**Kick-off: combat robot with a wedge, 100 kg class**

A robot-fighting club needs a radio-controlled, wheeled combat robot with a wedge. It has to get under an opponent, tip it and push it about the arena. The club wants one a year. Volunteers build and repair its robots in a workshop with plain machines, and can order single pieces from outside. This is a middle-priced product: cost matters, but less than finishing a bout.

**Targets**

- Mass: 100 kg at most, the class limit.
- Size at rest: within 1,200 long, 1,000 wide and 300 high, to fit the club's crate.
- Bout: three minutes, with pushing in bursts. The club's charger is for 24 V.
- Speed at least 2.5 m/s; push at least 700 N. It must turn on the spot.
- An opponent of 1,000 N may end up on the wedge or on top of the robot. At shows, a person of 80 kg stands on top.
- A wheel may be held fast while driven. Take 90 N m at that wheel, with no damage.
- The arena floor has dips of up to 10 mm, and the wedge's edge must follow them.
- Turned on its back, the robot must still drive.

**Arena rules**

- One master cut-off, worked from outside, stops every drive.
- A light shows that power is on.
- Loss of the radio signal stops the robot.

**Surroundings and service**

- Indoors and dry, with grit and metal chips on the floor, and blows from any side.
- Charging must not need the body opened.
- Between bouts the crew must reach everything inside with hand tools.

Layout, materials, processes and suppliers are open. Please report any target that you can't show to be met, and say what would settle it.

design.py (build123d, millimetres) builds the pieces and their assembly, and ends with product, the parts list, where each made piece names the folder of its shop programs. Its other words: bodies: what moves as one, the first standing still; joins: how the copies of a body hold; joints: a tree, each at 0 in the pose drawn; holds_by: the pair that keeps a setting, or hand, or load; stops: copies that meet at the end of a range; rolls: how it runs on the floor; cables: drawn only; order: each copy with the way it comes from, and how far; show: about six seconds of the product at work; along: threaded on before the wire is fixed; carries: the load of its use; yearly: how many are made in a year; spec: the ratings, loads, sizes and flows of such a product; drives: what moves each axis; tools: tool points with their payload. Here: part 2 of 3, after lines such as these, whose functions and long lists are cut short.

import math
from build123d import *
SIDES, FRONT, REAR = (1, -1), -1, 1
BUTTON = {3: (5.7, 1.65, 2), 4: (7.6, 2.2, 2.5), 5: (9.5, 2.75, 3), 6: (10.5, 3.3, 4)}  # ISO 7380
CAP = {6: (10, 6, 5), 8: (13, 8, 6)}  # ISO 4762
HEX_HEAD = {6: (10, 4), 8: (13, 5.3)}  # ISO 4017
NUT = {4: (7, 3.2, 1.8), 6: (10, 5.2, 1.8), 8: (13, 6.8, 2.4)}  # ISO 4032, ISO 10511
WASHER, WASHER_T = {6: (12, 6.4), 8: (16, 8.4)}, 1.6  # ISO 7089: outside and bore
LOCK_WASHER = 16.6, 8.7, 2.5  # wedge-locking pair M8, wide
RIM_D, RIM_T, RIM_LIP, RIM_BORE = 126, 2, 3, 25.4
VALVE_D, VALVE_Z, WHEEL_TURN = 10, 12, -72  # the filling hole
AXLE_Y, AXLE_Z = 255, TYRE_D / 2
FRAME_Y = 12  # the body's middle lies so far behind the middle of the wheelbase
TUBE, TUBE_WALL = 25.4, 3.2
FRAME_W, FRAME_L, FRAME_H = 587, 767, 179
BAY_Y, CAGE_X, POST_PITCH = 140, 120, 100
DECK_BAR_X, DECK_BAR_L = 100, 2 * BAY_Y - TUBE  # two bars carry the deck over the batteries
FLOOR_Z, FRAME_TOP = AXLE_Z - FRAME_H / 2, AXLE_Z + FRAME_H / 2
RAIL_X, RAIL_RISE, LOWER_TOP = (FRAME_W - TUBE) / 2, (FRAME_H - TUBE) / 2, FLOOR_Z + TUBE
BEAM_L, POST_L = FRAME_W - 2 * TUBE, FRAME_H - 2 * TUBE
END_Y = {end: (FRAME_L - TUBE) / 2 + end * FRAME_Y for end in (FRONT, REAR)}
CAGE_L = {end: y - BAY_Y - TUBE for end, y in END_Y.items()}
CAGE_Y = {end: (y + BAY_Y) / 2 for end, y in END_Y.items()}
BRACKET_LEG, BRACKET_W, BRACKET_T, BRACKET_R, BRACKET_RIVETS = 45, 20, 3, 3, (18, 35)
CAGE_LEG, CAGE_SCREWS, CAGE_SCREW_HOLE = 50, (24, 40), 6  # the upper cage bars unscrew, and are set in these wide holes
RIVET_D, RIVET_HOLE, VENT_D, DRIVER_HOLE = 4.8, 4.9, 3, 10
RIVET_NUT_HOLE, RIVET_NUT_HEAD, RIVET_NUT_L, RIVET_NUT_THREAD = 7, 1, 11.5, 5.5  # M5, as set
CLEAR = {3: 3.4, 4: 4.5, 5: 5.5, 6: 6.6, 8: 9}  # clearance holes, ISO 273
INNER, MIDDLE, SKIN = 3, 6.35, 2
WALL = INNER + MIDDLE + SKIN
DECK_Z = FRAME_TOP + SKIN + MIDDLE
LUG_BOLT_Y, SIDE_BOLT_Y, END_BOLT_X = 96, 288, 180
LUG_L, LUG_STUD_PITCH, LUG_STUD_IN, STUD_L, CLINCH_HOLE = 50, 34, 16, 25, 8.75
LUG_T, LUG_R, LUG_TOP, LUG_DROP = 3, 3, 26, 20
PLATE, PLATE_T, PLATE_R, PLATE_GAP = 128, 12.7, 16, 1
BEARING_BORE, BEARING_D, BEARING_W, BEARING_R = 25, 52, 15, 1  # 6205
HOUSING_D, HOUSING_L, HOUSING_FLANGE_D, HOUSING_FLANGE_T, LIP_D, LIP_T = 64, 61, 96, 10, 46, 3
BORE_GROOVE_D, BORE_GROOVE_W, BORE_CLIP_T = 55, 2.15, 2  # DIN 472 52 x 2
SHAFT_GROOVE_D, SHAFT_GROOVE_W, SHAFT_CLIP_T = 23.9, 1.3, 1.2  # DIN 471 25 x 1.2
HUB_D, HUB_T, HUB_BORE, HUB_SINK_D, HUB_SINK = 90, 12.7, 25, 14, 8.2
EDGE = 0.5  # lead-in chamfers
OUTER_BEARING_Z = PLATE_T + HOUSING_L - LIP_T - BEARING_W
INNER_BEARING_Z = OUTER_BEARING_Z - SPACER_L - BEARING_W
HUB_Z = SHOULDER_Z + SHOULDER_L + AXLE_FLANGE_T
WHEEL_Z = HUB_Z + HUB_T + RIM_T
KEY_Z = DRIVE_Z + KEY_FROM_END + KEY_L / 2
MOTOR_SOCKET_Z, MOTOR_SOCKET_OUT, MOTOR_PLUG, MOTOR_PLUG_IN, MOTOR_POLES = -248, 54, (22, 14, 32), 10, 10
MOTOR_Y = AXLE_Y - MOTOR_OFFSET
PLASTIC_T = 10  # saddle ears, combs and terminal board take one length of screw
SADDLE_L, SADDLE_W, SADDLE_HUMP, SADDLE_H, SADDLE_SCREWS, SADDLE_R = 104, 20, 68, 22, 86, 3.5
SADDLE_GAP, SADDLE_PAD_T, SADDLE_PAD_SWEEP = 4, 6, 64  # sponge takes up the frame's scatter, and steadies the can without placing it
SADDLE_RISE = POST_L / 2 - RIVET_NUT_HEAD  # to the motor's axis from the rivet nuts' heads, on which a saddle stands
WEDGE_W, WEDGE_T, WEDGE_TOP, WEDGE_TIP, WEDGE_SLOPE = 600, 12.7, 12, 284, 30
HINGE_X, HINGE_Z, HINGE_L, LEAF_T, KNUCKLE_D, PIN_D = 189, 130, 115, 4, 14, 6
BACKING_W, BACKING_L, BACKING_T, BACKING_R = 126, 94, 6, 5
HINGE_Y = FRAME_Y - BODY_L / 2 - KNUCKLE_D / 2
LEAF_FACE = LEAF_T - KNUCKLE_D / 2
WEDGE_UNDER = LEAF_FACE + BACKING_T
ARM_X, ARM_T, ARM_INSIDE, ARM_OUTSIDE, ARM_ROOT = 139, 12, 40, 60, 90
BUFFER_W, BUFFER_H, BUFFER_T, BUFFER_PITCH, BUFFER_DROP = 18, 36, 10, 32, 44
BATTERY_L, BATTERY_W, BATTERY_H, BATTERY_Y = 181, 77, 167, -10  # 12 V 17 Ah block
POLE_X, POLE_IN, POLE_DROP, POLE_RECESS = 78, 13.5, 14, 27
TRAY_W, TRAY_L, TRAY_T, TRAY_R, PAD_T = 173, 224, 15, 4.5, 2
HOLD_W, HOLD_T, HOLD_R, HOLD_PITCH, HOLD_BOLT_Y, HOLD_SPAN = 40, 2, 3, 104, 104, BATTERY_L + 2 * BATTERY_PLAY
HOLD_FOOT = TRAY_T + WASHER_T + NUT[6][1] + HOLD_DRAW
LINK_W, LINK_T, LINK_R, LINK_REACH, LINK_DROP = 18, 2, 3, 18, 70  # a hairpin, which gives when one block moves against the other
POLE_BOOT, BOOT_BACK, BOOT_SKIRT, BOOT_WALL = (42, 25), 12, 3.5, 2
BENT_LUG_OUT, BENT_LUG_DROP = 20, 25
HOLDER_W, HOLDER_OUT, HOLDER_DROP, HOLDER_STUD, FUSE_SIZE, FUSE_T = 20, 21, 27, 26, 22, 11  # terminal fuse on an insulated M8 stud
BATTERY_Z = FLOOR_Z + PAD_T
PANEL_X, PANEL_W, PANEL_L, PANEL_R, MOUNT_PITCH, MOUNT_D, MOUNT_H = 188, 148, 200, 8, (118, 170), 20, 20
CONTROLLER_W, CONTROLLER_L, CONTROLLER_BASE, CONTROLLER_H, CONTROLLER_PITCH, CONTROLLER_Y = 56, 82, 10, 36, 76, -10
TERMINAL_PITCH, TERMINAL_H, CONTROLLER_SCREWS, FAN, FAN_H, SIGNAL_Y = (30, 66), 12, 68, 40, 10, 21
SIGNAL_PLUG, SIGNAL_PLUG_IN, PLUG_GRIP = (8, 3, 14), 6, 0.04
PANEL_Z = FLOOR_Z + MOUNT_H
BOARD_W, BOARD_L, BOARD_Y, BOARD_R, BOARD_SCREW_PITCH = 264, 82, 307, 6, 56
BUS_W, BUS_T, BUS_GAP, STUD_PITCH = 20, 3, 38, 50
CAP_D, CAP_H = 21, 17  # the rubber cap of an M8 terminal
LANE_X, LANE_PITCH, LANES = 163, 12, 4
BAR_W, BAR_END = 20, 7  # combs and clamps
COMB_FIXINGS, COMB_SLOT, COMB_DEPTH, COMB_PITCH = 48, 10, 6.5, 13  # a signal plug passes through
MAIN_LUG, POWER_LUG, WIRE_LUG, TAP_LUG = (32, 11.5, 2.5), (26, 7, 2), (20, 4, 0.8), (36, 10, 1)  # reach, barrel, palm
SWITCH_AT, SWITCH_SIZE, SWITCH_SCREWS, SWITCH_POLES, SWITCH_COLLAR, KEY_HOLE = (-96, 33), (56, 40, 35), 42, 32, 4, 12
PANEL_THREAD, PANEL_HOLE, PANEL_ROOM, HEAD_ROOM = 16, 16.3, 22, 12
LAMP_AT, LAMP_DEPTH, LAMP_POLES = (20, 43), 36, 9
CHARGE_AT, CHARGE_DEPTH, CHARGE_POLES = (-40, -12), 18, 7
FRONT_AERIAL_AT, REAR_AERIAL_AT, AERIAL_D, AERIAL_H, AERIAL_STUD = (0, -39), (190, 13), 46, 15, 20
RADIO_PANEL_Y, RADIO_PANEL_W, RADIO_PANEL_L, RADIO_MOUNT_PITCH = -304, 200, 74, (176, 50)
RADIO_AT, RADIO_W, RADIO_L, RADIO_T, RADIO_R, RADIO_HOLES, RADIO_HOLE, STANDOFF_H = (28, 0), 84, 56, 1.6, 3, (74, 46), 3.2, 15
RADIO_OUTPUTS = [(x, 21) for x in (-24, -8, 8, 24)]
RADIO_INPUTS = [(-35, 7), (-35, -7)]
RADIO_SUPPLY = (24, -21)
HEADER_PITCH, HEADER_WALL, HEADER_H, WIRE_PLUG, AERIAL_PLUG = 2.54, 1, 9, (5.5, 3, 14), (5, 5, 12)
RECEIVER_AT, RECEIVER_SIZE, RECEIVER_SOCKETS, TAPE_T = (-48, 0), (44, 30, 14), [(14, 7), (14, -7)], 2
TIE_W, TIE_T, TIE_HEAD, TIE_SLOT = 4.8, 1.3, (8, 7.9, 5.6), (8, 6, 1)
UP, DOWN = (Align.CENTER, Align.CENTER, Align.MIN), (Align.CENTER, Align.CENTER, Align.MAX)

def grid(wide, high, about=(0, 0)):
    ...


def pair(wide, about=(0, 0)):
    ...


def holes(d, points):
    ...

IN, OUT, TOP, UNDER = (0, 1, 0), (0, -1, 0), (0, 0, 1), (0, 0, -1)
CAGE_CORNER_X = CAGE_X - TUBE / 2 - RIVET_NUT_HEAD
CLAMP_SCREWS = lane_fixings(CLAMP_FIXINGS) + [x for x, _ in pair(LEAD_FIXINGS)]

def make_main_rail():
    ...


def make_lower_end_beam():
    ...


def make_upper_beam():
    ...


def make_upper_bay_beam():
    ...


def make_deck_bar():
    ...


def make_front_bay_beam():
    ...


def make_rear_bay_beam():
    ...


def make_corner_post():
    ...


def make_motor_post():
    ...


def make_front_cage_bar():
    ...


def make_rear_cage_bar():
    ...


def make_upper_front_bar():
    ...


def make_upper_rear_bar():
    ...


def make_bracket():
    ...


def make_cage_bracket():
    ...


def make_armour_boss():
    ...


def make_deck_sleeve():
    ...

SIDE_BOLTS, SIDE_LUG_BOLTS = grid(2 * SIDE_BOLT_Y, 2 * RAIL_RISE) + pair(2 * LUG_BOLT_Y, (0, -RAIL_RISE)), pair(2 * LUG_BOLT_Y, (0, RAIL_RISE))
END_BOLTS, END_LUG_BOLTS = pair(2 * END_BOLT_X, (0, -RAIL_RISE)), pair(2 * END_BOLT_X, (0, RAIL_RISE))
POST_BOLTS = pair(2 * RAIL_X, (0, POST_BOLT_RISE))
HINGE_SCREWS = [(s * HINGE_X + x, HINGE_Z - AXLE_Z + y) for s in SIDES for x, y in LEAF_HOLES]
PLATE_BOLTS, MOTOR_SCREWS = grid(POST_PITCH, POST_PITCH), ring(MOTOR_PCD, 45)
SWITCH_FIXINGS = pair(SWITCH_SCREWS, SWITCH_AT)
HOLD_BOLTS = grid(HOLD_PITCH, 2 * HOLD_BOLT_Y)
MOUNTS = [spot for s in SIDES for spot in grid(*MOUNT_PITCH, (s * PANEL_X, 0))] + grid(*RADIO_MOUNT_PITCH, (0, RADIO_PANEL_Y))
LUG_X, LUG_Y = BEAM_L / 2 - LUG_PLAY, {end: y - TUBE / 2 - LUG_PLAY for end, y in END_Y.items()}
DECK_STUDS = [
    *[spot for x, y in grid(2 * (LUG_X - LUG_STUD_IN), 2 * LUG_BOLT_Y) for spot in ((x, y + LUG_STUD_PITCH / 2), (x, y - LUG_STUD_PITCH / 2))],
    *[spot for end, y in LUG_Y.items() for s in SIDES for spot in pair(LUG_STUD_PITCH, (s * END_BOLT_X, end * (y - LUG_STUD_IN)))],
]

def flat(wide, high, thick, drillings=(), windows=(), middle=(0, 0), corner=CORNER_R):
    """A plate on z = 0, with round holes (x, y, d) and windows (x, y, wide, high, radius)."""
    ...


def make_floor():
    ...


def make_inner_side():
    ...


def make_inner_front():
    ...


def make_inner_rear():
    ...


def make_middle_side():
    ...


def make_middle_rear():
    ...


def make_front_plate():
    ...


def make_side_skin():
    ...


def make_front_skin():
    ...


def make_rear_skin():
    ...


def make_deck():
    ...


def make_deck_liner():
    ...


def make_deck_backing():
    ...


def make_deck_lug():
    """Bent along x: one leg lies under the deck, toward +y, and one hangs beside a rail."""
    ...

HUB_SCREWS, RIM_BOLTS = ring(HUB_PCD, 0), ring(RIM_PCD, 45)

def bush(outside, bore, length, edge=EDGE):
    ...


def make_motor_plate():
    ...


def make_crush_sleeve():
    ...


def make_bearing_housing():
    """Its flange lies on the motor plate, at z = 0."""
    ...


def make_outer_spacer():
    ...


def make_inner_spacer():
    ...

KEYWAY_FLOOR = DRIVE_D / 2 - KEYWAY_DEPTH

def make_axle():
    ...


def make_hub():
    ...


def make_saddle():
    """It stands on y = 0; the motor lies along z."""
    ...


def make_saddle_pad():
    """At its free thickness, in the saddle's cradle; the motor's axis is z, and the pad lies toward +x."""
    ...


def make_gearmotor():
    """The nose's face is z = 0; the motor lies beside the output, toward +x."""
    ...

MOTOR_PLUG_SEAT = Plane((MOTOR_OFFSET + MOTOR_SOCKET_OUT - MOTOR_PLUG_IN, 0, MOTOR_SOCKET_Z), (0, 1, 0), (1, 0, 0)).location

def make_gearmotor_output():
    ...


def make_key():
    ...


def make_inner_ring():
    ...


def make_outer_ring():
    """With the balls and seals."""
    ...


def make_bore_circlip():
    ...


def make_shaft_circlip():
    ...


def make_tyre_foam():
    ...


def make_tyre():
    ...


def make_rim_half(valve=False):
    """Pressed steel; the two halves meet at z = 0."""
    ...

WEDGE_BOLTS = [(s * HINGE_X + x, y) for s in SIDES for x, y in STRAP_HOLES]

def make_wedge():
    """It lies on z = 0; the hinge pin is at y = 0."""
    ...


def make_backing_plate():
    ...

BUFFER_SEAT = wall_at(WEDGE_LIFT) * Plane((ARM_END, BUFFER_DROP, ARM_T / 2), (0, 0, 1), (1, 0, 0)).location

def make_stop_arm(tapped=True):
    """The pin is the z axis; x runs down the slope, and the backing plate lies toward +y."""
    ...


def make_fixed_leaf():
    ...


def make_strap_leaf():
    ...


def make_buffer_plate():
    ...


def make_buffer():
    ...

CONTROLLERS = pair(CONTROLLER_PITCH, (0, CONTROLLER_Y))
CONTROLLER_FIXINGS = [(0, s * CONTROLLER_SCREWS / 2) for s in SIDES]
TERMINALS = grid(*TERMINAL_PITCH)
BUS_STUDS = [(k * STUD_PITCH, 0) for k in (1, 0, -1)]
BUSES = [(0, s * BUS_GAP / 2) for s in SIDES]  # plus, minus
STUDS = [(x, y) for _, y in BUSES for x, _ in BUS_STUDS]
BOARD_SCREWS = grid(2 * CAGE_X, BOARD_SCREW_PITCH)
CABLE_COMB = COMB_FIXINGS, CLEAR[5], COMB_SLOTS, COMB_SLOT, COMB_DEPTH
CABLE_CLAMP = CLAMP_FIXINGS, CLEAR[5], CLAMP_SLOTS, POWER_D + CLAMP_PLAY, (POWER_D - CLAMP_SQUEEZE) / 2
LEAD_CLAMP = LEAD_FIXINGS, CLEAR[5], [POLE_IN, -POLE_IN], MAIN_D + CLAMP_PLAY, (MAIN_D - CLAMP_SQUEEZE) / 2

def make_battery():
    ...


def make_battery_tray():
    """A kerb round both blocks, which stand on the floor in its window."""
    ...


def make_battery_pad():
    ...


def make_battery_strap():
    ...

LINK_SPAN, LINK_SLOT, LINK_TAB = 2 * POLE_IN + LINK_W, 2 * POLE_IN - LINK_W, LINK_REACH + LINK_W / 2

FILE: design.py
def make_battery_link():
    """The hairpin lies on z = 0 and runs toward +y; its two ends are bent up onto the poles."""
    with BuildPart() as link:
        with BuildSketch(Plane.YZ) as section:
            Rectangle(LINK_DROP, LINK_T, align=Align.MIN)
            Rectangle(LINK_T, LINK_TAB, align=Align.MIN)
            fillet(section.vertices().sort_by_distance((LINK_T, LINK_T, 0))[0], LINK_R)
            fillet(section.vertices().sort_by_distance((0, 0, 0))[0], LINK_R + LINK_T)
        extrude(amount=LINK_SPAN / 2, both=True)
        with BuildSketch():
            SlotOverall(2 * (LINK_DROP - LINK_W), LINK_SLOT, rotation=90)
        extrude(amount=LINK_TAB, mode=Mode.SUBTRACT)
        with Locations(*[Plane((x, 0, LINK_REACH), z_dir=OUT) for x, _ in pair(2 * POLE_IN)]):
            Hole(CLEAR[6] / 2, LINK_T)
    return link.part


def make_battery_lug():
    """Its palm lies on the pole, on z = 0, and runs toward +x; its barrel hangs down the battery's end."""
    _, barrel, palm = MAIN_LUG
    with BuildPart() as lug:
        with BuildSketch():
            with Locations((BENT_LUG_OUT / 2, 0)):
                SlotCenterToCenter(BENT_LUG_OUT, barrel + 1)
        extrude(amount=palm)
        with Locations((BENT_LUG_OUT, 0, 0)):
            Cylinder(barrel / 2, BENT_LUG_DROP, align=DOWN)
        Hole(CLEAR[6] / 2)
    return lug.part


HOLDER_SEAT = Plane((HOLDER_OUT, 0, -HOLDER_DROP), (0, 0, -1), (1, 0, 0)).location


def make_fuse_holder():
    """Its bar lies on the pole, on z = 0, runs toward +x, and is bent down the battery's end."""
    palm = MAIN_LUG[2]
    with BuildPart() as holder:
        with Locations((HOLDER_OUT, 0, palm)):
            Box(HOLDER_OUT + HOLDER_W / 2 - 1, HOLDER_W, palm, align=(Align.MAX, Align.CENTER, Align.MAX))
            Box(palm, HOLDER_W, HOLDER_DROP, align=(Align.MAX, Align.CENTER, Align.MAX))
        Hole(CLEAR[6] / 2)
        with Locations(HOLDER_SEAT):
            Box(FUSE_SIZE + 2, HOLDER_W, 7, align=DOWN)  # the stud's insulator
            Cylinder(8 / 2, HOLDER_STUD, align=UP)  # M8
    return holder.part


def make_pole_boot():
    """It is pushed over a pole screw's head, whose underside is z = 0, and roofs what leaves toward +x."""
    (length, wide), (across, head) = POLE_BOOT, HEX_HEAD[6]
    with BuildPart() as boot:
        with Locations((length / 2 - BOOT_BACK, 0, -BOOT_SKIRT)):
            Box(length, wide, BOOT_SKIRT + head + BOOT_WALL, align=UP)
            fillet(boot.edges().group_by(Axis.Z)[-1], BOOT_WALL)
            Box(length - 2 * BOOT_WALL, wide - 2 * BOOT_WALL, BOOT_SKIRT + head, align=UP, mode=Mode.SUBTRACT)
        with Locations((0, 0, EDGE)):
            Cylinder(across / 2 + 3, head, align=UP)
        add(hexagon(across - PLUG_GRIP, head), mode=Mode.SUBTRACT)
    return boot.part


def make_terminal_cap():
    """It is pushed over an M8 nut or head, whose underside is z = 0."""
    with BuildPart() as cap:
        Cylinder(CAP_D / 2, CAP_H, align=UP)
        fillet(cap.edges().group_by(Axis.Z)[-1], 4)
        add(hexagon(NUT[8][0] - PLUG_GRIP, CAP_H - BOOT_WALL), mode=Mode.SUBTRACT)
    return cap.part


def make_controller_panel():
    screws = [(x + dx, y + dy) for x, y in CONTROLLERS for dx, dy in CONTROLLER_FIXINGS]
    return flat(PANEL_W, PANEL_L, INNER, holes(CLEAR[6], grid(*MOUNT_PITCH)) + holes(CLEAR[4], screws), corner=PANEL_R)


def make_radio_panel():
    slots = [(RECEIVER_AT[0], s * (RECEIVER_SIZE[1] + TIE_SLOT[1]) / 2, *TIE_SLOT) for s in SIDES]
    drillings = holes(CLEAR[6], grid(*RADIO_MOUNT_PITCH)) + holes(CLEAR[3], grid(*RADIO_HOLES, RADIO_AT))
    return flat(RADIO_PANEL_W, RADIO_PANEL_L, INNER, drillings, slots, corner=PANEL_R)


def make_mount_plate():
    with BuildPart() as plate:
        Cylinder(MOUNT_D / 2 - 0.3, 2, align=UP)
        Cylinder(4.7, 7, align=UP)
        Hole(6 / 2, 6)  # M6
    return plate.part


def make_mount_rubber():
    with BuildPart() as rubber:
        with Locations((0, 0, MOUNT_H / 2)):
            Cylinder(MOUNT_D / 2, MOUNT_H - 4)
        with Locations((0, 0, 0), (0, 0, MOUNT_H)):
            Cylinder(4.7, 14, mode=Mode.SUBTRACT)
    return rubber.part


SIGNAL_SEAT = Pos(0, SIGNAL_Y, CONTROLLER_H - SIGNAL_PLUG_IN)


def make_controller():
    """Supply terminals toward +y, motor terminals toward -y; a guarded fan on top."""
    with BuildPart() as case:
        with BuildSketch():
            RectangleRounded(CONTROLLER_W, CONTROLLER_L, 4)
        extrude(amount=CONTROLLER_BASE)
        with BuildSketch():
            RectangleRounded(CONTROLLER_W - 4, CONTROLLER_W - 4, 3)
        extrude(amount=CONTROLLER_H)
        with Locations(*[(s * (CONTROLLER_W / 2 - 2), 0, CONTROLLER_H - 12) for s in SIDES]):
            with GridLocations(0, 7, 1, 6):
                Box(8, 3.5, 16, mode=Mode.SUBTRACT)  # air outlets
        with BuildSketch(Plane.XY.offset(CONTROLLER_H)):
            with Locations((0, -4)):
                RectangleRounded(FAN, FAN, 3)
                Circle(FAN / 2 - 2, mode=Mode.SUBTRACT)
                Circle(FAN / 3)
                Circle(FAN / 3 - 1.5, mode=Mode.SUBTRACT)
                Circle(FAN / 5)
                for turn in (45, -45):
                    Rectangle(FAN, 2, rotation=turn)
        extrude(amount=FAN_H)
        with Locations(*TERMINALS):
            Box(12, 12, TERMINAL_H, align=UP)
        with Locations(*[(x, y, TERMINAL_H) for x, y in TERMINALS]):
            Hole(5 / 2, 9)  # M5
        with Locations(*CONTROLLER_FIXINGS):
            Hole(CLEAR[4] / 2)
        with Locations(SIGNAL_SEAT):
            add(socket(*SIGNAL_PLUG), mode=Mode.SUBTRACT)
    return case.part


def make_plug(wide, thick, length):
    """Two chamfered edges key it."""
    with BuildPart() as plug:
        Box(wide, thick, length, align=UP)
        chamfer(plug.edges().filter_by(Axis.Z).group_by(Axis.Y)[-1], thick / 4)
    return plug.part


def socket(wide, thick, length):
    """The room for a plug, which its contacts grip."""
    return make_plug(wide - PLUG_GRIP, thick - PLUG_GRIP, length)


def make_terminal_board():
    return flat(BOARD_W, BOARD_L, PLASTIC_T, holes(CLEAR[8], STUDS) + holes(CLEAR[5], BOARD_SCREWS), corner=BOARD_R)


def make_bus_bar():
    with BuildPart() as bar:
        with BuildSketch():
            SlotCenterToCenter(2 * STUD_PITCH, BUS_W)
        extrude(amount=BUS_T)
        with Locations(*BUS_STUDS):
            Hole(CLEAR[8] / 2)
    return bar.part


def slotted_bar(fixings, hole, slots, wide, deep):
    with BuildPart() as bar:
        Box(fixings + 2 * BAR_END, BAR_W, PLASTIC_T, align=UP)
        with Locations(*[(x, 0) for x in slots]):
            Box(wide, BAR_W, deep, align=UP, mode=Mode.SUBTRACT)
        with Locations(*pair(fixings)):
            Hole(hole / 2)
    return bar.part


def make_cable_comb():
    return slotted_bar(*CABLE_COMB)


def make_cable_clamp():
    return slotted_bar(*CABLE_CLAMP)


def make_lead_clamp():
    return slotted_bar(*LEAD_CLAMP)


def make_fuse():
    return flat(FUSE_SIZE, FUSE_SIZE, FUSE_T, [(0, 0, WASHER[8][1])])


def make_lug(screw, reach, barrel, palm):
    """A crimped cable lug on z = 0; the wire leaves along +x."""
    eye, neck = screw, screw / 2 + 7
    with BuildPart() as lug:
        with BuildSketch(Plane.YZ.offset(neck)):
            with Locations((0, barrel / 2)):
                Circle(barrel / 2)
        extrude(amount=reach - neck)
        split(bisect_by=Plane((neck, 0, palm), z_dir=(-1, 0, 1)), keep=Keep.BOTTOM)
        with BuildSketch():
            Circle(eye)
            Polygon((0, -eye + 0.5), (neck, -barrel / 2 + 0.5), (neck + 2, 0), (neck, barrel / 2 - 0.5), (0, eye - 0.5), align=None)
        extrude(amount=palm)
        Hole(screw / 2 + 0.2)
    return lug.part


def make_tap_fuse():
    """A lug whose sleeve holds a blade fuse under a lid."""
    reach, barrel, _ = TAP_LUG
    with BuildPart() as tap:
        add(make_lug(8, *TAP_LUG))
        with Locations((reach - 2, 0, barrel / 2)):
            Box(14, 7, barrel, align=(Align.MAX, Align.CENTER, Align.MIN))
    return tap.part


def make_switch_rotor():
    """A quarter turn with a hex key closes the contacts."""
    with BuildPart() as rotor:
        Cylinder(5, 20, align=UP)
        with Locations((0, 0, 14)):
            Box(11, 4, 6, align=(Align.MIN, Align.CENTER, Align.CENTER))
        with BuildSketch():
            RegularPolygon(2.5, 6, major_radius=False)
        extrude(amount=6, mode=Mode.SUBTRACT)
    return rotor.part


def make_switch():
    """Its face lies on the wall, at z = 0."""
    with BuildPart() as switch:
        with BuildSketch():
            RectangleRounded(*SWITCH_SIZE[:2], 4)
        extrude(amount=SWITCH_SIZE[2])
        with Locations(*[(x, y, SWITCH_SIZE[2]) for x, y in pair(SWITCH_POLES)]):
            Cylinder(7, SWITCH_COLLAR, align=UP)
        with Locations(*[(x, y, SWITCH_SIZE[2] + SWITCH_COLLAR) for x, y in pair(SWITCH_POLES)]):
            Hole(8 / 2, 13)  # M8
        Cylinder(5.05, 20.05, align=UP, mode=Mode.SUBTRACT)
        with Locations((-2, -2, 14)):
            Box(14, 14, 6.1, align=(Align.MIN, Align.MIN, Align.CENTER), mode=Mode.SUBTRACT)
        with Locations(*pair(SWITCH_SCREWS)):
            Hole(5 / 2, 12)  # M5
    return switch.part


def make_lamp():
    """Its collar lies on the panel, at z = 0."""
    with BuildPart() as lamp:
        Cylinder(9, 8, align=UP)
        fillet(lamp.edges().group_by(Axis.Z)[-1], 2.5)
        Cylinder(10, 2, align=UP)
        Cylinder(PANEL_THREAD / 2, LAMP_DEPTH, align=DOWN)  # M16 x 1
    return lamp.part


def make_charge_socket():
    """Its collar lies on the panel, at z = 0; its contacts are sunk in their holes."""
    with BuildPart() as inlet:
        Cylinder(10, 2, align=UP)
        Cylinder(PANEL_THREAD / 2, 7, align=UP)
        Cylinder(PANEL_THREAD / 2, CHARGE_DEPTH, align=DOWN)  # M16 x 1
        with Locations(*[(x, y, 7) for x, y in pair(CHARGE_POLES)]):
            Hole(1.5, 10)
        with Locations((0, PANEL_THREAD / 2, 7)):
            Hole(1.5, 5)  # keyway
    return inlet.part


def make_aerial():
    """A puck that lies on the wall, at z = 0; its lead leaves through the stud."""
    with BuildPart() as aerial:
        Cylinder(AERIAL_D / 2, AERIAL_H, align=UP)
        fillet(aerial.edges().group_by(Axis.Z)[-1], 6)
        Cylinder(PANEL_THREAD / 2, AERIAL_STUD, align=DOWN)  # M16 x 1
    return aerial.part


def make_panel_nut():
    with BuildPart() as nut:
        add(bush(20, PANEL_THREAD, 4, 0))
        with PolarLocations(10.5, 12):
            Hole(1.5)
    return nut.part


def make_radio_board():
    return flat(RADIO_W, RADIO_L, RADIO_T, holes(RADIO_HOLE, grid(*RADIO_HOLES)), corner=RADIO_R)


def make_header(plug):
    """A shrouded pin header, keyed for its plug."""
    with BuildPart() as header:
        Box(plug[0] + 2 * HEADER_WALL, plug[1] + 2 * HEADER_WALL, HEADER_H, align=UP)
        with Locations((0, 0, HEADER_H - SIGNAL_PLUG_IN)):
            add(socket(*plug), mode=Mode.SUBTRACT)
    return header.part


RECEIVER_SEATS = [Location((x, y, RECEIVER_SIZE[2] - SIGNAL_PLUG_IN), 90) for x, y in RECEIVER_SOCKETS]
AERIAL_SEATS = [Pos(-x, -y, RECEIVER_SIZE[2] - SIGNAL_PLUG_IN) for x, y in RECEIVER_SOCKETS]  # front, rear


def make_receiver():
    with BuildPart() as receiver:
        Box(*RECEIVER_SIZE, align=UP)
        fillet(receiver.edges().filter_by(Axis.Z), 2)
        with Locations(*RECEIVER_SEATS):
            add(socket(*SIGNAL_PLUG), mode=Mode.SUBTRACT)
        with Locations(*AERIAL_SEATS):
            add(socket(*AERIAL_PLUG), mode=Mode.SUBTRACT)
    return receiver.part


def make_receiver_tape():
    return flat(RECEIVER_SIZE[0] - 4, RECEIVER_SIZE[1] - 4, TAPE_T)


def make_receiver_tie():
    """As drawn tight round the receiver and its panel, whose underside is z = 0."""
    wide, high = RECEIVER_SIZE[1], INNER + TAPE_T + RECEIVER_SIZE[2]
    with BuildPart() as tie:
        with BuildSketch(Plane.YZ):
            with Locations((0, high / 2)):
                RectangleRounded(wide + 2 * TIE_T, high + 2 * TIE_T, TIE_T)
                Rectangle(wide, high, mode=Mode.SUBTRACT)
        extrude(amount=TIE_W / 2, both=True)
        with Locations((0, 0, high)):
            Box(*TIE_HEAD, align=UP)
    return tie.part


# ---------------------------------------------------------------- fasteners


def hexagon(across, height, bore=0):
    with BuildPart() as prism:
        with BuildSketch():
            RegularPolygon(across / 2, 6, major_radius=False)
        extrude(amount=height)
        if bore:
            Hole(bore / 2)
    return prism.part


def make_button_screw(d, length):
    head, height, socket = BUTTON[d]
    with BuildPart() as screw:
        with BuildSketch(Plane.XZ):
            with BuildLine():
                rim, crown = (head / 2, 0.15 * height), (0.2 * head, height)
                Polyline(crown, (0, height), (0, -length), (d / 2, -length), (d / 2, 0), (head / 2, 0), rim)
                RadiusArc(rim, crown, -0.6 * head)
            make_face()
        revolve(axis=Axis.Z)
        with Locations((0, 0, 0.35 * height)):
            add(hexagon(socket, height), mode=Mode.SUBTRACT)
    return screw.part


def make_cap_screw(d, length):
    head, height, socket = CAP[d]
    with BuildPart() as screw:
        Cylinder(head / 2, height, align=UP)
        chamfer(screw.edges().group_by(Axis.Z)[-1], 0.1 * height)
        Cylinder(d / 2, length, align=DOWN)
        with Locations((0, 0, 0.45 * height)):
            add(hexagon(socket, height), mode=Mode.SUBTRACT)
    return screw.part


def make_hex_bolt(d, length):
    with BuildPart() as bolt:
        add(hexagon(*HEX_HEAD[d]))
        Cylinder(d / 2, length, align=DOWN)
    return bolt.part


def make_nut(d):
    return hexagon(*NUT[d][:2], d)


def make_lock_nut(d):
    across, height, collar = NUT[d]
    with BuildPart() as nut:
        add(hexagon(across, height))
        with Locations((0, 0, height)):
            Cone(0.47 * across, 0.4 * across, collar, align=UP)
        Hole(d / 2)
    return nut.part


def make_washer(d):
    return bush(*WASHER[d], WASHER_T, 0)


def make_clinch_nut():
    with BuildPart() as nut:
        Cylinder(11 / 2, 4, align=UP)
        Cylinder(CLINCH_HOLE / 2, 0.9, align=DOWN)
        Hole(6 / 2)  # M6
    return nut.part


def make_weld_stud():
    with BuildPart() as stud:
        Cylinder(7.5 / 2, 1, align=UP)
        Cylinder(6 / 2, STUD_L, align=UP)  # M6
    return stud.part


def make_standoff():
    across = 5.5
    with BuildPart() as standoff:
        Cylinder(0.59 * across, STANDOFF_H, align=UP)
        chamfer(standoff.edges().filter_by(GeomType.CIRCLE), 0.08 * across)
        with BuildSketch():
            RegularPolygon(across / 2, 6, major_radius=False, rotation=30)
        extrude(amount=STANDOFF_H, mode=Mode.INTERSECT)
        Hole(3 / 2)  # M3
    return standoff.part


def make_blind_rivet(grip):
    """As set, with the stub of its mandrel."""
    r = RIVET_D / 2
    with BuildPart() as rivet:
        with BuildSketch(Plane.XZ):
            Polygon(
                *[(0, 0.6), (0, -grip - 6), (2, -grip - 6), (3.5, -grip - 2), (3.2, -grip), (r, -grip)],
                *[(r, 0), (5, 0), (5, 0.7), (3.2, 1.6), (1.5, 2), (1.5, 0.6)],
                align=None,
            )
        revolve(axis=Axis.Z)
    return rivet.part


def make_rivet_nut():
    """As set in a tube's wall, whose face is z = 0."""
    with BuildPart() as nut:
        Cylinder(10 / 2, RIVET_NUT_HEAD, align=UP)
        Cylinder(6.9 / 2, RIVET_NUT_L, align=DOWN)
        with Locations((0, 0, -TUBE_WALL)):
            Cylinder(9.5 / 2, 2, align=DOWN)  # the fold
        Hole(5 / 2)  # M5
        with Locations((0, 0, RIVET_NUT_THREAD - RIVET_NUT_L)):
            Cylinder(5.6 / 2, RIVET_NUT_L, align=UP, mode=Mode.SUBTRACT)
    return nut.part


# ---------------------------------------------------------------- places

X, Y, Z = Vector(1, 0, 0), Vector(0, 1, 0), Vector(0, 0, 1)
FLIP = Rot(0, 180, 0)
CORNERS = [(sx, sy) for sy in (-1, 1) for sx in SIDES]
WHEELS = ["front left", "front right", "rear left", "rear right"]
LEVELS = (AXLE_Z - RAIL_RISE, AXLE_Z + RAIL_RISE)
RIVET_GRIP = BRACKET_T + TUBE_WALL


def frame(origin, x, z):
    return Plane(origin, x, z).location


def on(frames, points=((0, 0),), z=0, turn=Location()):
    """A place at each point of each frame."""
    return [f * Pos(x, y, z) * turn for f in frames for x, y in points]


def way(place, direction=Z):
    """Where one of the place's own directions points."""
    return (place * Pos(direction)).position - place.position


def spot(place, x=0, y=0, z=0):
    return (place * Pos(x, y, z)).position


def end_beam(sy, z):
    return frame((0, sy * END_Y[sy], z), -sy * X, Z)


def bay_beam(sy, z):
    return frame((0, sy * BAY_Y, z), sy * X, Z)


def cage_bar(sx, sy, z, up=1):
    return frame((sx * CAGE_X, sy * CAGE_Y[sy], z), sy * Y, up * Z)


def bracket(x, y, z, along_x, along_y):
    return frame((x, y, z), along_x * X, along_x * along_y * Z)


def bracket_fixings(brackets, fixings):
    """The holes of the legs that lie across the robot, and then of those that lie along it."""
    legs = [frame((r, BRACKET_T, 0), X, Y) for r in fixings], [frame((BRACKET_T, r, 0), Y, X) for r in fixings]
    return [b * hole for leg in legs for b in brackets for hole in leg]


def ring_brackets(z):
    ends = [bracket(sx * BEAM_L / 2, sy * (END_Y[sy] - TUBE / 2), z, -sx, -sy) for sx, sy in CORNERS]
    return ends + [bracket(sx * BEAM_L / 2, sy * (BAY_Y + TUBE / 2), z, -sx, sy) for sx, sy in CORNERS]


def side_plates(z, thick):
    """One plate serves both sides: the right one is turned over."""
    return [SIDE_WALLS[0] * Pos(0, 0, z), SIDE_WALLS[1] * Pos(0, 0, z + thick) * FLIP]


SIDE_WALLS = [frame((s * FRAME_W / 2, 0, AXLE_Z), s * Y, s * X) for s in SIDES]
FRONT_WALL, REAR_WALL = frame((0, FRAME_Y - FRAME_L / 2, AXLE_Z), X, -Y), frame((0, FRAME_Y + FRAME_L / 2, AXLE_Z), -X, Y)
END_WALLS = [FRONT_WALL, REAR_WALL]
DRIVES = [frame((sx * (FRAME_W / 2 + INNER), sy * AXLE_Y, AXLE_Z), -sy * Y, sx * X) for sx, sy in CORNERS]
AXLES = on(DRIVES, turn=Rot(0, 0, WHEEL_TURN))
RING_BRACKETS = [ring_brackets(z) for z in LEVELS]
CAGE_BRACKETS = [
    bracket(sx * CAGE_CORNER_X, sy * (CAGE_Y[sy] + s * (CAGE_L[sy] / 2 - RIVET_NUT_HEAD)), LEVELS[1], -sx, -sy * s) for sx, sy in CORNERS for s in SIDES
]
CAGE_FIXINGS = bracket_fixings(CAGE_BRACKETS, CAGE_SCREWS)
SADDLES = [
    frame((sx * CAGE_X, sy * MOTOR_Y, AXLE_Z - s * SADDLE_RISE), Y, s * X) * Pos(0, 0, -SADDLE_W / 2) for s in SIDES for sx, sy in CORNERS
]
CLAMP_Z = LOWER_TOP + RIVET_NUT_HEAD + PLASTIC_T  # where a clamp's halves meet
CLAMPS, LEAD_CLAMPS = [Pos(s * LANE_X, BAY_Y, CLAMP_Z) for s in SIDES], [Pos(0, BAY_Y, CLAMP_Z)]
CLAMP_HOLES = [Pos(x, BAY_Y, CLAMP_Z) for x in CLAMP_SCREWS]
COMBS = [frame((sx * LANE_X, sy * BAY_Y, FRAME_TOP - TUBE - RIVET_NUT_HEAD), X, -Z) for sx, sy in CORNERS]
TERMINAL_BOARD = Pos(0, BOARD_Y, LOWER_TOP + RIVET_NUT_HEAD)
# Where the screws' heads bear on terminal board, combs and saddles
BOARD_SEATS, COMB_SEATS = on([TERMINAL_BOARD], BOARD_SCREWS, PLASTIC_T), on(COMBS, pair(COMB_FIXINGS), PLASTIC_T)
SADDLE_SEATS = [s * frame((x, PLASTIC_T, SADDLE_W / 2), X, Y) for s in SADDLES for x, _ in pair(SADDLE_SCREWS)]
LUGS = [frame((x, y, FRAME_TOP), -math.copysign(1, x) * Y, -Z) for x, y in grid(2 * LUG_X, 2 * LUG_BOLT_Y)]
LUGS += [frame((s * END_BOLT_X, end * y, FRAME_TOP), end * X, -Z) for end, y in LUG_Y.items() for s in SIDES]
DECK_WASHERS = on([Location()], DECK_STUDS, FRAME_TOP - LUG_T, FLIP)
DECK_BOLTS = on(SIDE_WALLS, SIDE_LUG_BOLTS, WALL) + on(END_WALLS, END_LUG_BOLTS, WALL)
SLOPE = Pos(0, HINGE_Y, HINGE_Z) * Rot(WEDGE_SLOPE, 0, 180)
STRAPS = on([SLOPE], pair(2 * HINGE_X))
ARMS = [SLOPE * frame((s * ARM_X - ARM_T / 2, 0, 0), Y, X) for s in SIDES]
BUFFER_SEATS = [arm * BUFFER_SEAT for arm in ARMS]
TRAY = Pos(0, BATTERY_Y, FLOOR_Z)
BATTERIES = [Location((s * BATTERY_W / 2, BATTERY_Y, BATTERY_Z), s * 90) for s in SIDES]
POLE_Z = BATTERY_Z + BATTERY_H - POLE_DROP
PANELS = [Pos(s * PANEL_X, 0, PANEL_Z) for s in SIDES]
CONTROLLER_AT = [Pos(sx * (PANEL_X + sy * CONTROLLER_PITCH / 2), CONTROLLER_Y, PANEL_Z + INNER) for sx, sy in CORNERS]
MOTOR_PLUGS = [d * MOTOR_PLUG_SEAT for d in DRIVES]
SWITCH, LAMP, CHARGE_SOCKET = REAR_WALL * Pos(*SWITCH_AT) * FLIP, REAR_WALL * Pos(*LAMP_AT, INNER), REAR_WALL * Pos(*CHARGE_AT, INNER)
AERIALS = [FRONT_WALL * Pos(*FRONT_AERIAL_AT, WALL), REAR_WALL * Pos(*REAR_AERIAL_AT, INNER)]
RADIO_PANEL = Pos(0, RADIO_PANEL_Y, PANEL_Z)
RADIO, RECEIVER = RADIO_PANEL * Pos(*RADIO_AT, INNER + STANDOFF_H), RADIO_PANEL * Pos(*RECEIVER_AT, INNER + TAPE_T)
SIGNAL_HEADERS = on([RADIO], RADIO_OUTPUTS, RADIO_T) + on([RADIO], RADIO_INPUTS, RADIO_T, Rot(0, 0, 90))
WIRE_HEADERS = on([RADIO], [RADIO_SUPPLY], RADIO_T, Rot(0, 0, 180))
SIGNAL_PLUGS = [c * SIGNAL_SEAT for c in CONTROLLER_AT] + [RECEIVER * seat for seat in RECEIVER_SEATS]
RADIO_PLUGS, WIRE_PLUGS = (on(headers, z=HEADER_H - SIGNAL_PLUG_IN) for headers in (SIGNAL_HEADERS, WIRE_HEADERS))
AERIAL_PLUGS = [RECEIVER * seat for seat in AERIAL_SEATS]

PLUS_POLE, MINUS_POLE = (Location((s * POLE_IN, BATTERY_Y + POLE_X, POLE_Z), 90) for s in SIDES)
LINK_POLES = [Location((s * POLE_IN, BATTERY_Y - POLE_X, POLE_Z), -90) for s in SIDES]
POLE_SCREWS = on(LINK_POLES, z=LINK_T) + on([PLUS_POLE, MINUS_POLE], z=MAIN_LUG[2])
FUSE = PLUS_POLE * HOLDER_SEAT
FUSE_NUT = FUSE * Pos(0, 0, FUSE_T + MAIN_LUG[2])
FUSE_LUG = FUSE_NUT * Rot(180, 0, 0)  # its barrel lies toward the battery

# The lugs on each terminal, from the lowest up, with their direction: the plus bar's studs, the minus bar's, and the switch's poles
BUS_Z = PLASTIC_T + WASHER_T + NUT[8][1]
SPLAY = 20
LEFT_PAIR, RIGHT_PAIR = [(s * SPLAY, POWER_LUG) for s in (-1, 1)], [(180 + s * SPLAY, POWER_LUG) for s in SIDES]  # front, rear controller
STACKS = [
    [*LEFT_PAIR, (215, TAP_LUG)], [(30, MAIN_LUG)], [*RIGHT_PAIR, (35, TAP_LUG)],
    [*LEFT_PAIR, (225, WIRE_LUG), (180, WIRE_LUG)], [(270, MAIN_LUG)], [*RIGHT_PAIR, (0, WIRE_LUG)],
    [(270, MAIN_LUG)], [(180, MAIN_LUG), (270, TAP_LUG)],
]


def stacked(seat, stack):
    """The places of a stack's lugs, and last that of its nut."""
    places, z = [], 0
    for turn, (_, _, palm) in stack:
        places.append(seat * Location((0, 0, z), turn))
        z += palm
    return [*places, seat * Pos(0, 0, z)]


STACK_SEATS = on([TERMINAL_BOARD], STUDS, BUS_Z + BUS_T) + on([SWITCH], pair(SWITCH_POLES), SWITCH_SIZE[2] + SWITCH_COLLAR)
STACKED = [stacked(seat, stack) for seat, stack in zip(STACK_SEATS, STACKS)]
PLUS_LEFT, PLUS_MAIN, PLUS_RIGHT, MINUS_LEFT, MINUS_MAIN, MINUS_RIGHT, SWITCH_OUT, SWITCH_IN = STACKED
STACK_TOPS = [places[-1] for places in STACKED]
STUD_HEADS = on([TERMINAL_BOARD], STUDS, -WASHER_T, FLIP)
SUPPLY_LUGS = [(plus[k], minus[k]) for k in (0, 1) for plus, minus in ((PLUS_LEFT, MINUS_LEFT), (PLUS_RIGHT, MINUS_RIGHT))]  # for each controller
RADIO_FEED, LAMP_FEED, CHARGE_FEED = (PLUS_LEFT[2], MINUS_LEFT[3]), (PLUS_RIGHT[2], MINUS_RIGHT[2]), (SWITCH_IN[1], MINUS_LEFT[2])
CONTROLLER_LUGS = [[c * Location((x, y, TERMINAL_H), math.copysign(90, y)) for x, y in TERMINALS] for c in CONTROLLER_AT]  # +, motor, -, motor

AT = {
    "Main rail": [frame((s * RAIL_X, FRAME_Y, z), Y, s * Z) for z in LEVELS for s in SIDES],
    "Lower end beam": [end_beam(s, LEVELS[0]) for s in SIDES],
    "Front bay beam": [bay_beam(-1, LEVELS[0])],
    "Rear bay beam": [bay_beam(1, LEVELS[0])],
    "Upper beam": [end_beam(end, LEVELS[1]) for end in (FRONT, REAR)],
    "Upper bay beam": [bay_beam(end, LEVELS[1]) for end in (FRONT, REAR)],
    "Deck bar": [frame((s * DECK_BAR_X, 0, LEVELS[1]), Y, Z) for s in SIDES],
    "Corner post": [frame((sx * RAIL_X, sy * END_Y[sy], AXLE_Z), Z, -X) for sx, sy in CORNERS],
    "Motor post": [frame((sx * RAIL_X, sy * AXLE_Y + s * POST_PITCH / 2, AXLE_Z), Z, -sx * Y) for sx, sy in CORNERS for s in SIDES],
    "Front cage bar": [cage_bar(s, FRONT, LEVELS[0]) for s in SIDES],
    "Rear cage bar": [cage_bar(s, REAR, LEVELS[0]) for s in SIDES],
    "Upper front bar": [cage_bar(s, FRONT, LEVELS[1], -s) for s in SIDES],
    "Upper rear bar": [cage_bar(s, REAR, LEVELS[1], s) for s in SIDES],
    "Bracket": RING_BRACKETS[0] + RING_BRACKETS[1],
    "Rivet": [r for brackets in RING_BRACKETS for r in bracket_fixings(brackets, BRACKET_RIVETS)],
    "Cage bracket": CAGE_BRACKETS,
    "Cage screw": CAGE_FIXINGS,
    "Rivet nut": on(CAGE_FIXINGS, z=-BRACKET_T - RIVET_NUT_HEAD) + on(CLAMP_HOLES + BOARD_SEATS + COMB_SEATS + SADDLE_SEATS, z=-PLASTIC_T - RIVET_NUT_HEAD),
    "Armour boss": on(SIDE_WALLS, SIDE_BOLTS, -TUBE) + on(END_WALLS, END_BOLTS, -TUBE) + on(END_WALLS, POST_BOLTS, -TUBE),
    "Deck sleeve": on(DECK_BOLTS, z=-WALL - TUBE),
    "Floor": [Pos(0, 0, FLOOR_Z - INNER)],
    "Inner side": side_plates(0, INNER),
    "Inner front": [FRONT_WALL],
    "Inner rear": [REAR_WALL],
    "Middle side": side_plates(INNER, MIDDLE),
    "Front plate": on([FRONT_WALL], z=INNER),
    "Middle rear": on([REAR_WALL], z=INNER),
    "Side skin": side_plates(WALL - SKIN, SKIN),
    "Front skin": on([FRONT_WALL], z=WALL - SKIN),
    "Rear skin": on([REAR_WALL], z=WALL - SKIN),
    "Armour bolt": on(SIDE_WALLS, SIDE_BOLTS, WALL) + on(END_WALLS, END_BOLTS, WALL),
    "Post bolt": on(END_WALLS, POST_BOLTS, WALL),
    "Deck": [Pos(0, 0, DECK_Z)],
    "Deck liner": [Pos(0, 0, FRAME_TOP + SKIN)],
    "Deck backing": [Pos(0, 0, FRAME_TOP)],
    "Deck stud": on([Location()], DECK_STUDS, DECK_Z, FLIP),
    "Deck lug": LUGS,
    "Clinch nut": [lug * frame((0, LUG_T, TUBE / 2), X, Y) for lug in LUGS],
    "Deck washer": DECK_WASHERS,
    "Deck nut": on(DECK_WASHERS, z=WASHER_T),
    "Deck bolt washer": DECK_BOLTS,
    "Deck bolt": on(DECK_BOLTS, z=WASHER_T),
    "Motor plate": DRIVES,
    "Crush sleeve": on(DRIVES, PLATE_BOLTS, -INNER - TUBE_WALL, FLIP),
    "Plate bolt": on(DRIVES, PLATE_BOLTS, PLATE_T),
    "Plate washer": on(DRIVES, PLATE_BOLTS, -INNER - TUBE, FLIP),
    "Plate nut": on(DRIVES, PLATE_BOLTS, -INNER - TUBE - WASHER_T, FLIP),
    "Gearmotor": DRIVES,
    "Gearmotor output": AXLES,
    "Saddle": SADDLES,
    "Saddle pad": on(SADDLES, [(0, SADDLE_RISE)], turn=Rot(0, 0, -90 - SADDLE_PAD_SWEEP / 2)),

    "Saddle screw": SADDLE_SEATS,
    "Bearing housing": on(DRIVES, z=PLATE_T),
    "Motor screw": on(DRIVES, MOTOR_SCREWS, PLATE_T + HOUSING_FLANGE_T),
    "Bearing outer ring": [d * Pos(0, 0, z) for d in DRIVES for z in (OUTER_BEARING_Z, INNER_BEARING_Z)],
    "Bearing inner ring": [d * Pos(0, 0, z) for d in AXLES for z in (OUTER_BEARING_Z, INNER_BEARING_Z)],
    "Outer spacer": on(DRIVES, z=INNER_BEARING_Z + BEARING_W),
    "Inner spacer": on(AXLES, z=INNER_BEARING_Z + BEARING_W),
    "Bore circlip": on(DRIVES, z=INNER_BEARING_Z - BORE_CLIP_T),
    "Shaft circlip": on(AXLES, z=INNER_BEARING_Z - SHAFT_CLIP_T),
    "Axle": AXLES,
    "Key": [a * frame((KEYWAY_FLOOR, 0, KEY_Z), Z, X) for a in AXLES],
    "Hub": on(AXLES, z=HUB_Z),
    "Hub screw": on(AXLES, HUB_SCREWS, HUB_Z + HUB_T - HUB_SINK),
    "Inner rim": on(AXLES, z=WHEEL_Z, turn=FLIP),
    "Outer rim": on(AXLES, z=WHEEL_Z),
    "Tyre": on(AXLES, z=WHEEL_Z),
    "Tyre foam": on(AXLES, z=WHEEL_Z),
    "Rim washer": on(AXLES, RIM_BOLTS, WHEEL_Z + RIM_T),
    "Rim bolt": on(AXLES, RIM_BOLTS, WHEEL_Z + RIM_T + LOCK_WASHER[2]),
    "Fixed leaf": [frame((-s * HINGE_X, HINGE_Y, HINGE_Z), X, -Y) for s in SIDES],
    "Strap leaf": STRAPS,
    "Hinge screw": on([FRONT_WALL], HINGE_SCREWS, WALL + LEAF_T),
    "Hinge nut": on([FRONT_WALL], HINGE_SCREWS, 0, FLIP),
    "Backing plate": [STRAPS[0] * Pos(0, 0, WEDGE_UNDER) * FLIP, STRAPS[1] * Pos(0, 0, LEAF_FACE)],  # one is turned over
    "Stop arm": ARMS,
    "Wedge": on([SLOPE], z=WEDGE_UNDER),
    "Wedge washer": on([SLOPE], WEDGE_BOLTS, WEDGE_UNDER + WEDGE_T),
    "Wedge bolt": on([SLOPE], WEDGE_BOLTS, WEDGE_UNDER + WEDGE_T + WASHER_T),
    "Wedge nut": on([SLOPE], WEDGE_BOLTS, LEAF_FACE - LEAF_T, FLIP),
    "Buffer plate": BUFFER_SEATS,
    "Buffer": on(BUFFER_SEATS, pair(BUFFER_PITCH), -BUFFER_T),
    "Buffer screw": on(BUFFER_SEATS, z=BACKING_T),
    "Battery tray": [TRAY],
    "Battery pad": [TRAY],
    "Battery": BATTERIES,
    "Battery strap": on([TRAY], pair(HOLD_PITCH), HOLD_FOOT, Rot(0, 0, 90)),
    "Strap bolt": on([TRAY], HOLD_BOLTS, -INNER, FLIP),
    "Strap washer": on([TRAY], HOLD_BOLTS, TRAY_T) + on([TRAY], HOLD_BOLTS, HOLD_FOOT + HOLD_T),
    "Tray nut": on([TRAY], HOLD_BOLTS, TRAY_T + WASHER_T),
    "Strap nut": on([TRAY], HOLD_BOLTS, HOLD_FOOT + HOLD_T + WASHER_T),
    "Battery link": [frame((0, BATTERY_Y - POLE_X - LINK_REACH, POLE_Z + LINK_T), X, Y)],
    "Battery lug": [MINUS_POLE],
    "Fuse holder": [PLUS_POLE],
    "Pole screw": POLE_SCREWS,
    "Pole boot": POLE_SCREWS,
    "Mount plate": on([Location()], MOUNTS, FLOOR_Z) + on([Location()], MOUNTS, PANEL_Z, FLIP),
    "Mount rubber": on([Location()], MOUNTS, FLOOR_Z),
    "Mount screw": on([Location()], MOUNTS, FLOOR_Z - INNER, FLIP) + on([Location()], MOUNTS, PANEL_Z + INNER),
    "Controller panel": PANELS,
    "Speed controller": CONTROLLER_AT,
    "Controller screw": on(CONTROLLER_AT, CONTROLLER_FIXINGS, CONTROLLER_BASE),
    "Controller nut": on(CONTROLLER_AT, CONTROLLER_FIXINGS, -INNER, FLIP),
    "Controller lug": [lug for lugs in CONTROLLER_LUGS for lug in lugs],
    "Terminal screw": on(CONTROLLER_AT, TERMINALS, TERMINAL_H + POWER_LUG[2]),
    "Motor plug": MOTOR_PLUGS,
    "Signal plug": SIGNAL_PLUGS + RADIO_PLUGS,
    "Wire plug": WIRE_PLUGS,
    "Aerial plug": AERIAL_PLUGS,
    "Terminal board": [TERMINAL_BOARD],
    "Bus bar": on([TERMINAL_BOARD], BUSES, BUS_Z),
    "Cable clamp": on(CLAMPS, turn=FLIP) + CLAMPS,
    "Lead clamp": on(LEAD_CLAMPS, turn=FLIP) + LEAD_CLAMPS,
    "Clamp screw": on(CLAMP_HOLES, z=PLASTIC_T),
    "Cable comb": COMBS,
    "Board screw": BOARD_SEATS,
    "Comb screw": COMB_SEATS,
    "Terminal stud": STUD_HEADS,
    "Terminal washer": on([TERMINAL_BOARD], STUDS, 0, FLIP) + on([TERMINAL_BOARD], STUDS, PLASTIC_T),
    "Terminal nut": on([TERMINAL_BOARD], STUDS, PLASTIC_T + WASHER_T),
    "Terminal lock nut": [*STACK_TOPS[:-2], FUSE_NUT],
    "Switch terminal bolt": STACK_TOPS[-2:],
    "Terminal cap": [*STUD_HEADS, *STACK_TOPS, FUSE_NUT],
    "Fuse": [FUSE],
    "Tap fuse": [RADIO_FEED[0], LAMP_FEED[0]],
    "Charge fuse": [CHARGE_FEED[0]],
    "Main lug": [PLUS_MAIN[0], MINUS_MAIN[0], SWITCH_OUT[0], SWITCH_IN[0], FUSE_LUG],
    "Supply lug": [lug for lugs in SUPPLY_LUGS for lug in lugs],
    "Wire lug": [RADIO_FEED[1], LAMP_FEED[1], CHARGE_FEED[1]],
    "Master switch": [SWITCH],
    "Switch rotor": [SWITCH],
    "Switch screw": on([REAR_WALL], SWITCH_FIXINGS, INNER),
    "Lamp": [LAMP],
    "Lamp nut": on([LAMP], z=-INNER, turn=FLIP),
    "Charge socket": [CHARGE_SOCKET],
    "Socket nut": on([CHARGE_SOCKET], z=-INNER, turn=FLIP),
    "Aerial": AERIALS,
    "Aerial nut": [FRONT_WALL * Pos(*FRONT_AERIAL_AT) * FLIP, REAR_WALL * Pos(*REAR_AERIAL_AT) * FLIP],
    "Radio panel": [RADIO_PANEL],
    "Standoff": on([RADIO], grid(*RADIO_HOLES), -STANDOFF_H),
    "Radio board": [RADIO],
    "Signal header": SIGNAL_HEADERS,
    "Wire header": WIRE_HEADERS,
    "Standoff screw": on([RADIO], grid(*RADIO_HOLES), -STANDOFF_H - INNER, FLIP) + on([RADIO], grid(*RADIO_HOLES), RADIO_T),
    "Receiver tape": on([RECEIVER], z=-TAPE_T),
    "Receiver": [RECEIVER],
    "Receiver tie": on([RADIO_PANEL], [RECEIVER_AT]),
}


def copies(piece, shape):
    return [place * shape for place in AT[piece]]


if __name__ == "__main__":
    m5_screw, m6_nut, m8_nut = make_button_screw(5, 25), make_lock_nut(6), make_lock_nut(8)
    m6_washer, m8_washer, panel_nut, tap_fuse = make_washer(6), make_washer(8), make_panel_nut(), make_tap_fuse()
    assembly = Compound(children=[
        *copies("Main rail", make_main_rail()),  # Main rail
        *copies("Lower end beam", make_lower_end_beam()),  # Lower end beam
        *copies("Front bay beam", make_front_bay_beam()),  # Front bay beam
        *copies("Rear bay beam", make_rear_bay_beam()),  # Rear bay beam
        *copies("Upper beam", make_upper_beam()),  # Upper beam
        *copies("Upper bay beam", make_upper_bay_beam()),  # Upper bay beam
        *copies("Deck bar", make_deck_bar()),  # Deck bar
        *copies("Corner post", make_corner_post()),  # Corner post
        *copies("Motor post", make_motor_post()),  # Motor post
        *copies("Front cage bar", make_front_cage_bar()),  # Front cage bar
        *copies("Rear cage bar", make_rear_cage_bar()),  # Rear cage bar
        *copies("Upper front bar", make_upper_front_bar()),  # Upper front bar
        *copies("Upper rear bar", make_upper_rear_bar()),  # Upper rear bar
        *copies("Bracket", make_bracket()),  # Bracket
        *copies("Rivet", make_blind_rivet(RIVET_GRIP)),  # Rivet
        *copies("Cage bracket", make_cage_bracket()),  # Cage bracket
        *copies("Cage screw", make_button_screw(5, 16)),  # Cage screw
        *copies("Rivet nut", make_rivet_nut()),  # Rivet nut
        *copies("Armour boss", make_armour_boss()),  # Armour boss
        *copies("Deck sleeve", make_deck_sleeve()),  # Deck sleeve
        *copies("Floor", make_floor()),  # Floor
        *copies("Inner side", make_inner_side()),  # Inner side
        *copies("Inner front", make_inner_front()),  # Inner front
        *copies("Inner rear", make_inner_rear()),  # Inner rear
        *copies("Middle side", make_middle_side()),  # Middle side
        *copies("Front plate", make_front_plate()),  # Front plate
        *copies("Middle rear", make_middle_rear()),  # Middle rear
        *copies("Side skin", make_side_skin()),  # Side skin
        *copies("Front skin", make_front_skin()),  # Front skin
        *copies("Rear skin", make_rear_skin()),  # Rear skin
        *copies("Armour bolt", make_button_screw(6, 12)),  # Armour bolt
        *copies("Post bolt", make_hex_bolt(6, 12)),  # Post bolt
        *copies("Deck", make_deck()),  # Deck
        *copies("Deck liner", make_deck_liner()),  # Deck liner
        *copies("Deck backing", make_deck_backing()),  # Deck backing
        *copies("Deck stud", make_weld_stud()),  # Deck stud
        *copies("Deck lug", make_deck_lug()),  # Deck lug
        *copies("Clinch nut", make_clinch_nut()),  # Clinch nut
        *copies("Deck washer", m6_washer),  # Deck washer
        *copies("Deck nut", m6_nut),  # Deck nut
        *copies("Deck bolt", make_button_screw(6, 50)),  # Deck bolt
        *copies("Deck bolt washer", m6_washer),  # Deck bolt washer
        *copies("Motor plate", make_motor_plate()),  # Motor plate
        *copies("Crush sleeve", make_crush_sleeve()),  # Crush sleeve
        *copies("Plate bolt", make_cap_screw(8, 55)),  # Plate bolt
        *copies("Plate washer", m8_washer),  # Plate washer
        *copies("Plate nut", m8_nut),  # Plate nut
        *copies("Gearmotor", make_gearmotor()),  # Gearmotor
        *copies("Gearmotor output", make_gearmotor_output()),  # Gearmotor output
        *copies("Saddle", make_saddle()),  # Saddle
        *copies("Saddle pad", make_saddle_pad()),  # Saddle pad
        *copies("Saddle screw", m5_screw),  # Saddle screw
        *copies("Bearing housing", make_bearing_housing()),  # Bearing housing
        *copies("Motor screw", make_cap_screw(8, 35)),  # Motor screw
        *copies("Bearing outer ring", make_outer_ring()),  # Bearing outer ring
        *copies("Bearing inner ring", make_inner_ring()),  # Bearing inner ring
        *copies("Outer spacer", make_outer_spacer()),  # Outer spacer
        *copies("Inner spacer", make_inner_spacer()),  # Inner spacer
        *copies("Bore circlip", make_bore_circlip()),  # Bore circlip
        *copies("Shaft circlip", make_shaft_circlip()),  # Shaft circlip
        *copies("Axle", make_axle()),  # Axle
        *copies("Key", make_key()),  # Key
        *copies("Hub", make_hub()),  # Hub
        *copies("Hub screw", make_cap_screw(8, 16)),  # Hub screw
        *copies("Inner rim", make_rim_half()),  # Inner rim
        *copies("Outer rim", make_rim_half(valve=True)),  # Outer rim
        *copies("Tyre", make_tyre()),  # Tyre
        *copies("Tyre foam", make_tyre_foam()),  # Tyre foam
        *copies("Rim bolt", make_hex_bolt(8, 20)),  # Rim bolt
        *copies("Rim washer", bush(*LOCK_WASHER, 0)),  # Rim washer
        *copies("Fixed leaf", make_fixed_leaf()),  # Fixed leaf
        *copies("Strap leaf", make_strap_leaf()),  # Strap leaf
        *copies("Hinge screw", make_button_screw(6, 25)),  # Hinge screw
        *copies("Hinge nut", m6_nut),  # Hinge nut
        *copies("Backing plate", make_backing_plate()),  # Backing plate
        *copies("Stop arm", make_stop_arm()),  # Stop arm
        *copies("Wedge", make_wedge()),  # Wedge
        *copies("Wedge washer", m6_washer),  # Wedge washer
        *copies("Wedge bolt", make_button_screw(6, 35)),  # Wedge bolt
        *copies("Wedge nut", m6_nut),  # Wedge nut
        *copies("Buffer plate", make_buffer_plate()),  # Buffer plate
        *copies("Buffer", make_buffer()),  # Buffer
        *copies("Buffer screw", make_cap_screw(6, 16)),  # Buffer screw
        *copies("Battery tray", make_battery_tray()),  # Battery tray
        *copies("Battery pad", make_battery_pad()),  # Battery pad
        *copies("Battery", make_battery()),  # Battery
        *copies("Battery strap", make_battery_strap()),  # Battery strap
        *copies("Strap bolt", make_button_screw(6, 45)),  # Strap bolt
        *copies("Strap washer", m6_washer),  # Strap washer
        *copies("Tray nut", make_nut(6)),  # Tray nut
        *copies("Strap nut", m6_nut),  # Strap nut
        *copies("Battery link", make_battery_link()),  # Battery link
        *copies("Battery lug", make_battery_lug()),  # Battery lug
        *copies("Fuse holder", make_fuse_holder()),  # Fuse holder
        *copies("Pole screw", make_hex_bolt(6, 12)),  # Pole screw
        *copies("Pole boot", make_pole_boot()),  # Pole boot
        *copies("Mount plate", make_mount_plate()),  # Mount plate
        *copies("Mount rubber", make_mount_rubber()),  # Mount rubber
        *copies("Mount screw", make_button_screw(6, 8)),  # Mount screw
        *copies("Controller panel", make_controller_panel()),  # Controller panel
        *copies("Speed controller", make_controller()),  # Speed controller
        *copies("Controller screw", make_button_screw(4, 20)),  # Controller screw
        *copies("Controller nut", make_lock_nut(4)),  # Controller nut
        *copies("Controller lug", make_lug(5, *POWER_LUG)),  # Controller lug
        *copies("Terminal screw", make_button_screw(5, 10)),  # Terminal screw
        *copies("Motor plug", make_plug(*MOTOR_PLUG)),  # Motor plug
        *copies("Signal plug", make_plug(*SIGNAL_PLUG)),  # Signal plug
        *copies("Wire plug", make_plug(*WIRE_PLUG)),  # Wire plug
        *copies("Aerial plug", make_plug(*AERIAL_PLUG)),  # Aerial plug
        *copies("Terminal board", make_terminal_board()),  # Terminal board
        *copies("Bus bar", make_bus_bar()),  # Bus bar
        *copies("Cable clamp", make_cable_clamp()),  # Cable clamp
        *copies("Lead clamp", make_lead_clamp()),  # Lead clamp
        *copies("Clamp screw", make_button_screw(5, 35)),  # Clamp screw
        *copies("Cable comb", make_cable_comb()),  # Cable comb
        *copies("Board screw", m5_screw),  # Board screw
        *copies("Comb screw", m5_screw),  # Comb screw
        *copies("Terminal stud", make_hex_bolt(8, 40)),  # Terminal stud
        *copies("Terminal washer", m8_washer),  # Terminal washer
        *copies("Terminal nut", make_nut(8)),  # Terminal nut
        *copies("Terminal lock nut", m8_nut),  # Terminal lock nut
        *copies("Terminal cap", make_terminal_cap()),  # Terminal cap
        *copies("Fuse", make_fuse()),  # Fuse
        *copies("Tap fuse", tap_fuse),  # Tap fuse
        *copies("Charge fuse", tap_fuse),  # Charge fuse
        *copies("Main lug", make_lug(8, *MAIN_LUG)),  # Main lug
        *copies("Supply lug", make_lug(8, *POWER_LUG)),  # Supply lug
        *copies("Wire lug", make_lug(8, *WIRE_LUG)),  # Wire lug
        *copies("Master switch", make_switch()),  # Master switch
        *copies("Switch rotor", make_switch_rotor()),  # Switch rotor
        *copies("Switch terminal bolt", make_hex_bolt(8, 12)),  # Switch terminal bolt
        *copies("Switch screw", make_button_screw(5, 12)),  # Switch screw
        *copies("Lamp", make_lamp()),  # Lamp
        *copies("Lamp nut", panel_nut),  # Lamp nut
        *copies("Charge socket", make_charge_socket()),  # Charge socket
        *copies("Socket nut", panel_nut),  # Socket nut
        *copies("Aerial", make_aerial()),  # Aerial
        *copies("Aerial nut", panel_nut),  # Aerial nut
        *copies("Radio panel", make_radio_panel()),  # Radio panel
        *copies("Standoff", make_standoff()),  # Standoff
        *copies("Radio board", make_radio_board()),  # Radio board
        *copies("Signal header", make_header(SIGNAL_PLUG)),  # Signal header
        *copies("Wire header", make_header(WIRE_PLUG)),  # Wire header
        *copies("Standoff screw", make_button_screw(3, 8)),  # Standoff screw
        *copies("Receiver tape", make_receiver_tape()),  # Receiver tape
        *copies("Receiver", make_receiver()),  # Receiver
        *copies("Receiver tie", make_receiver_tie()),  # Receiver tie
    ])
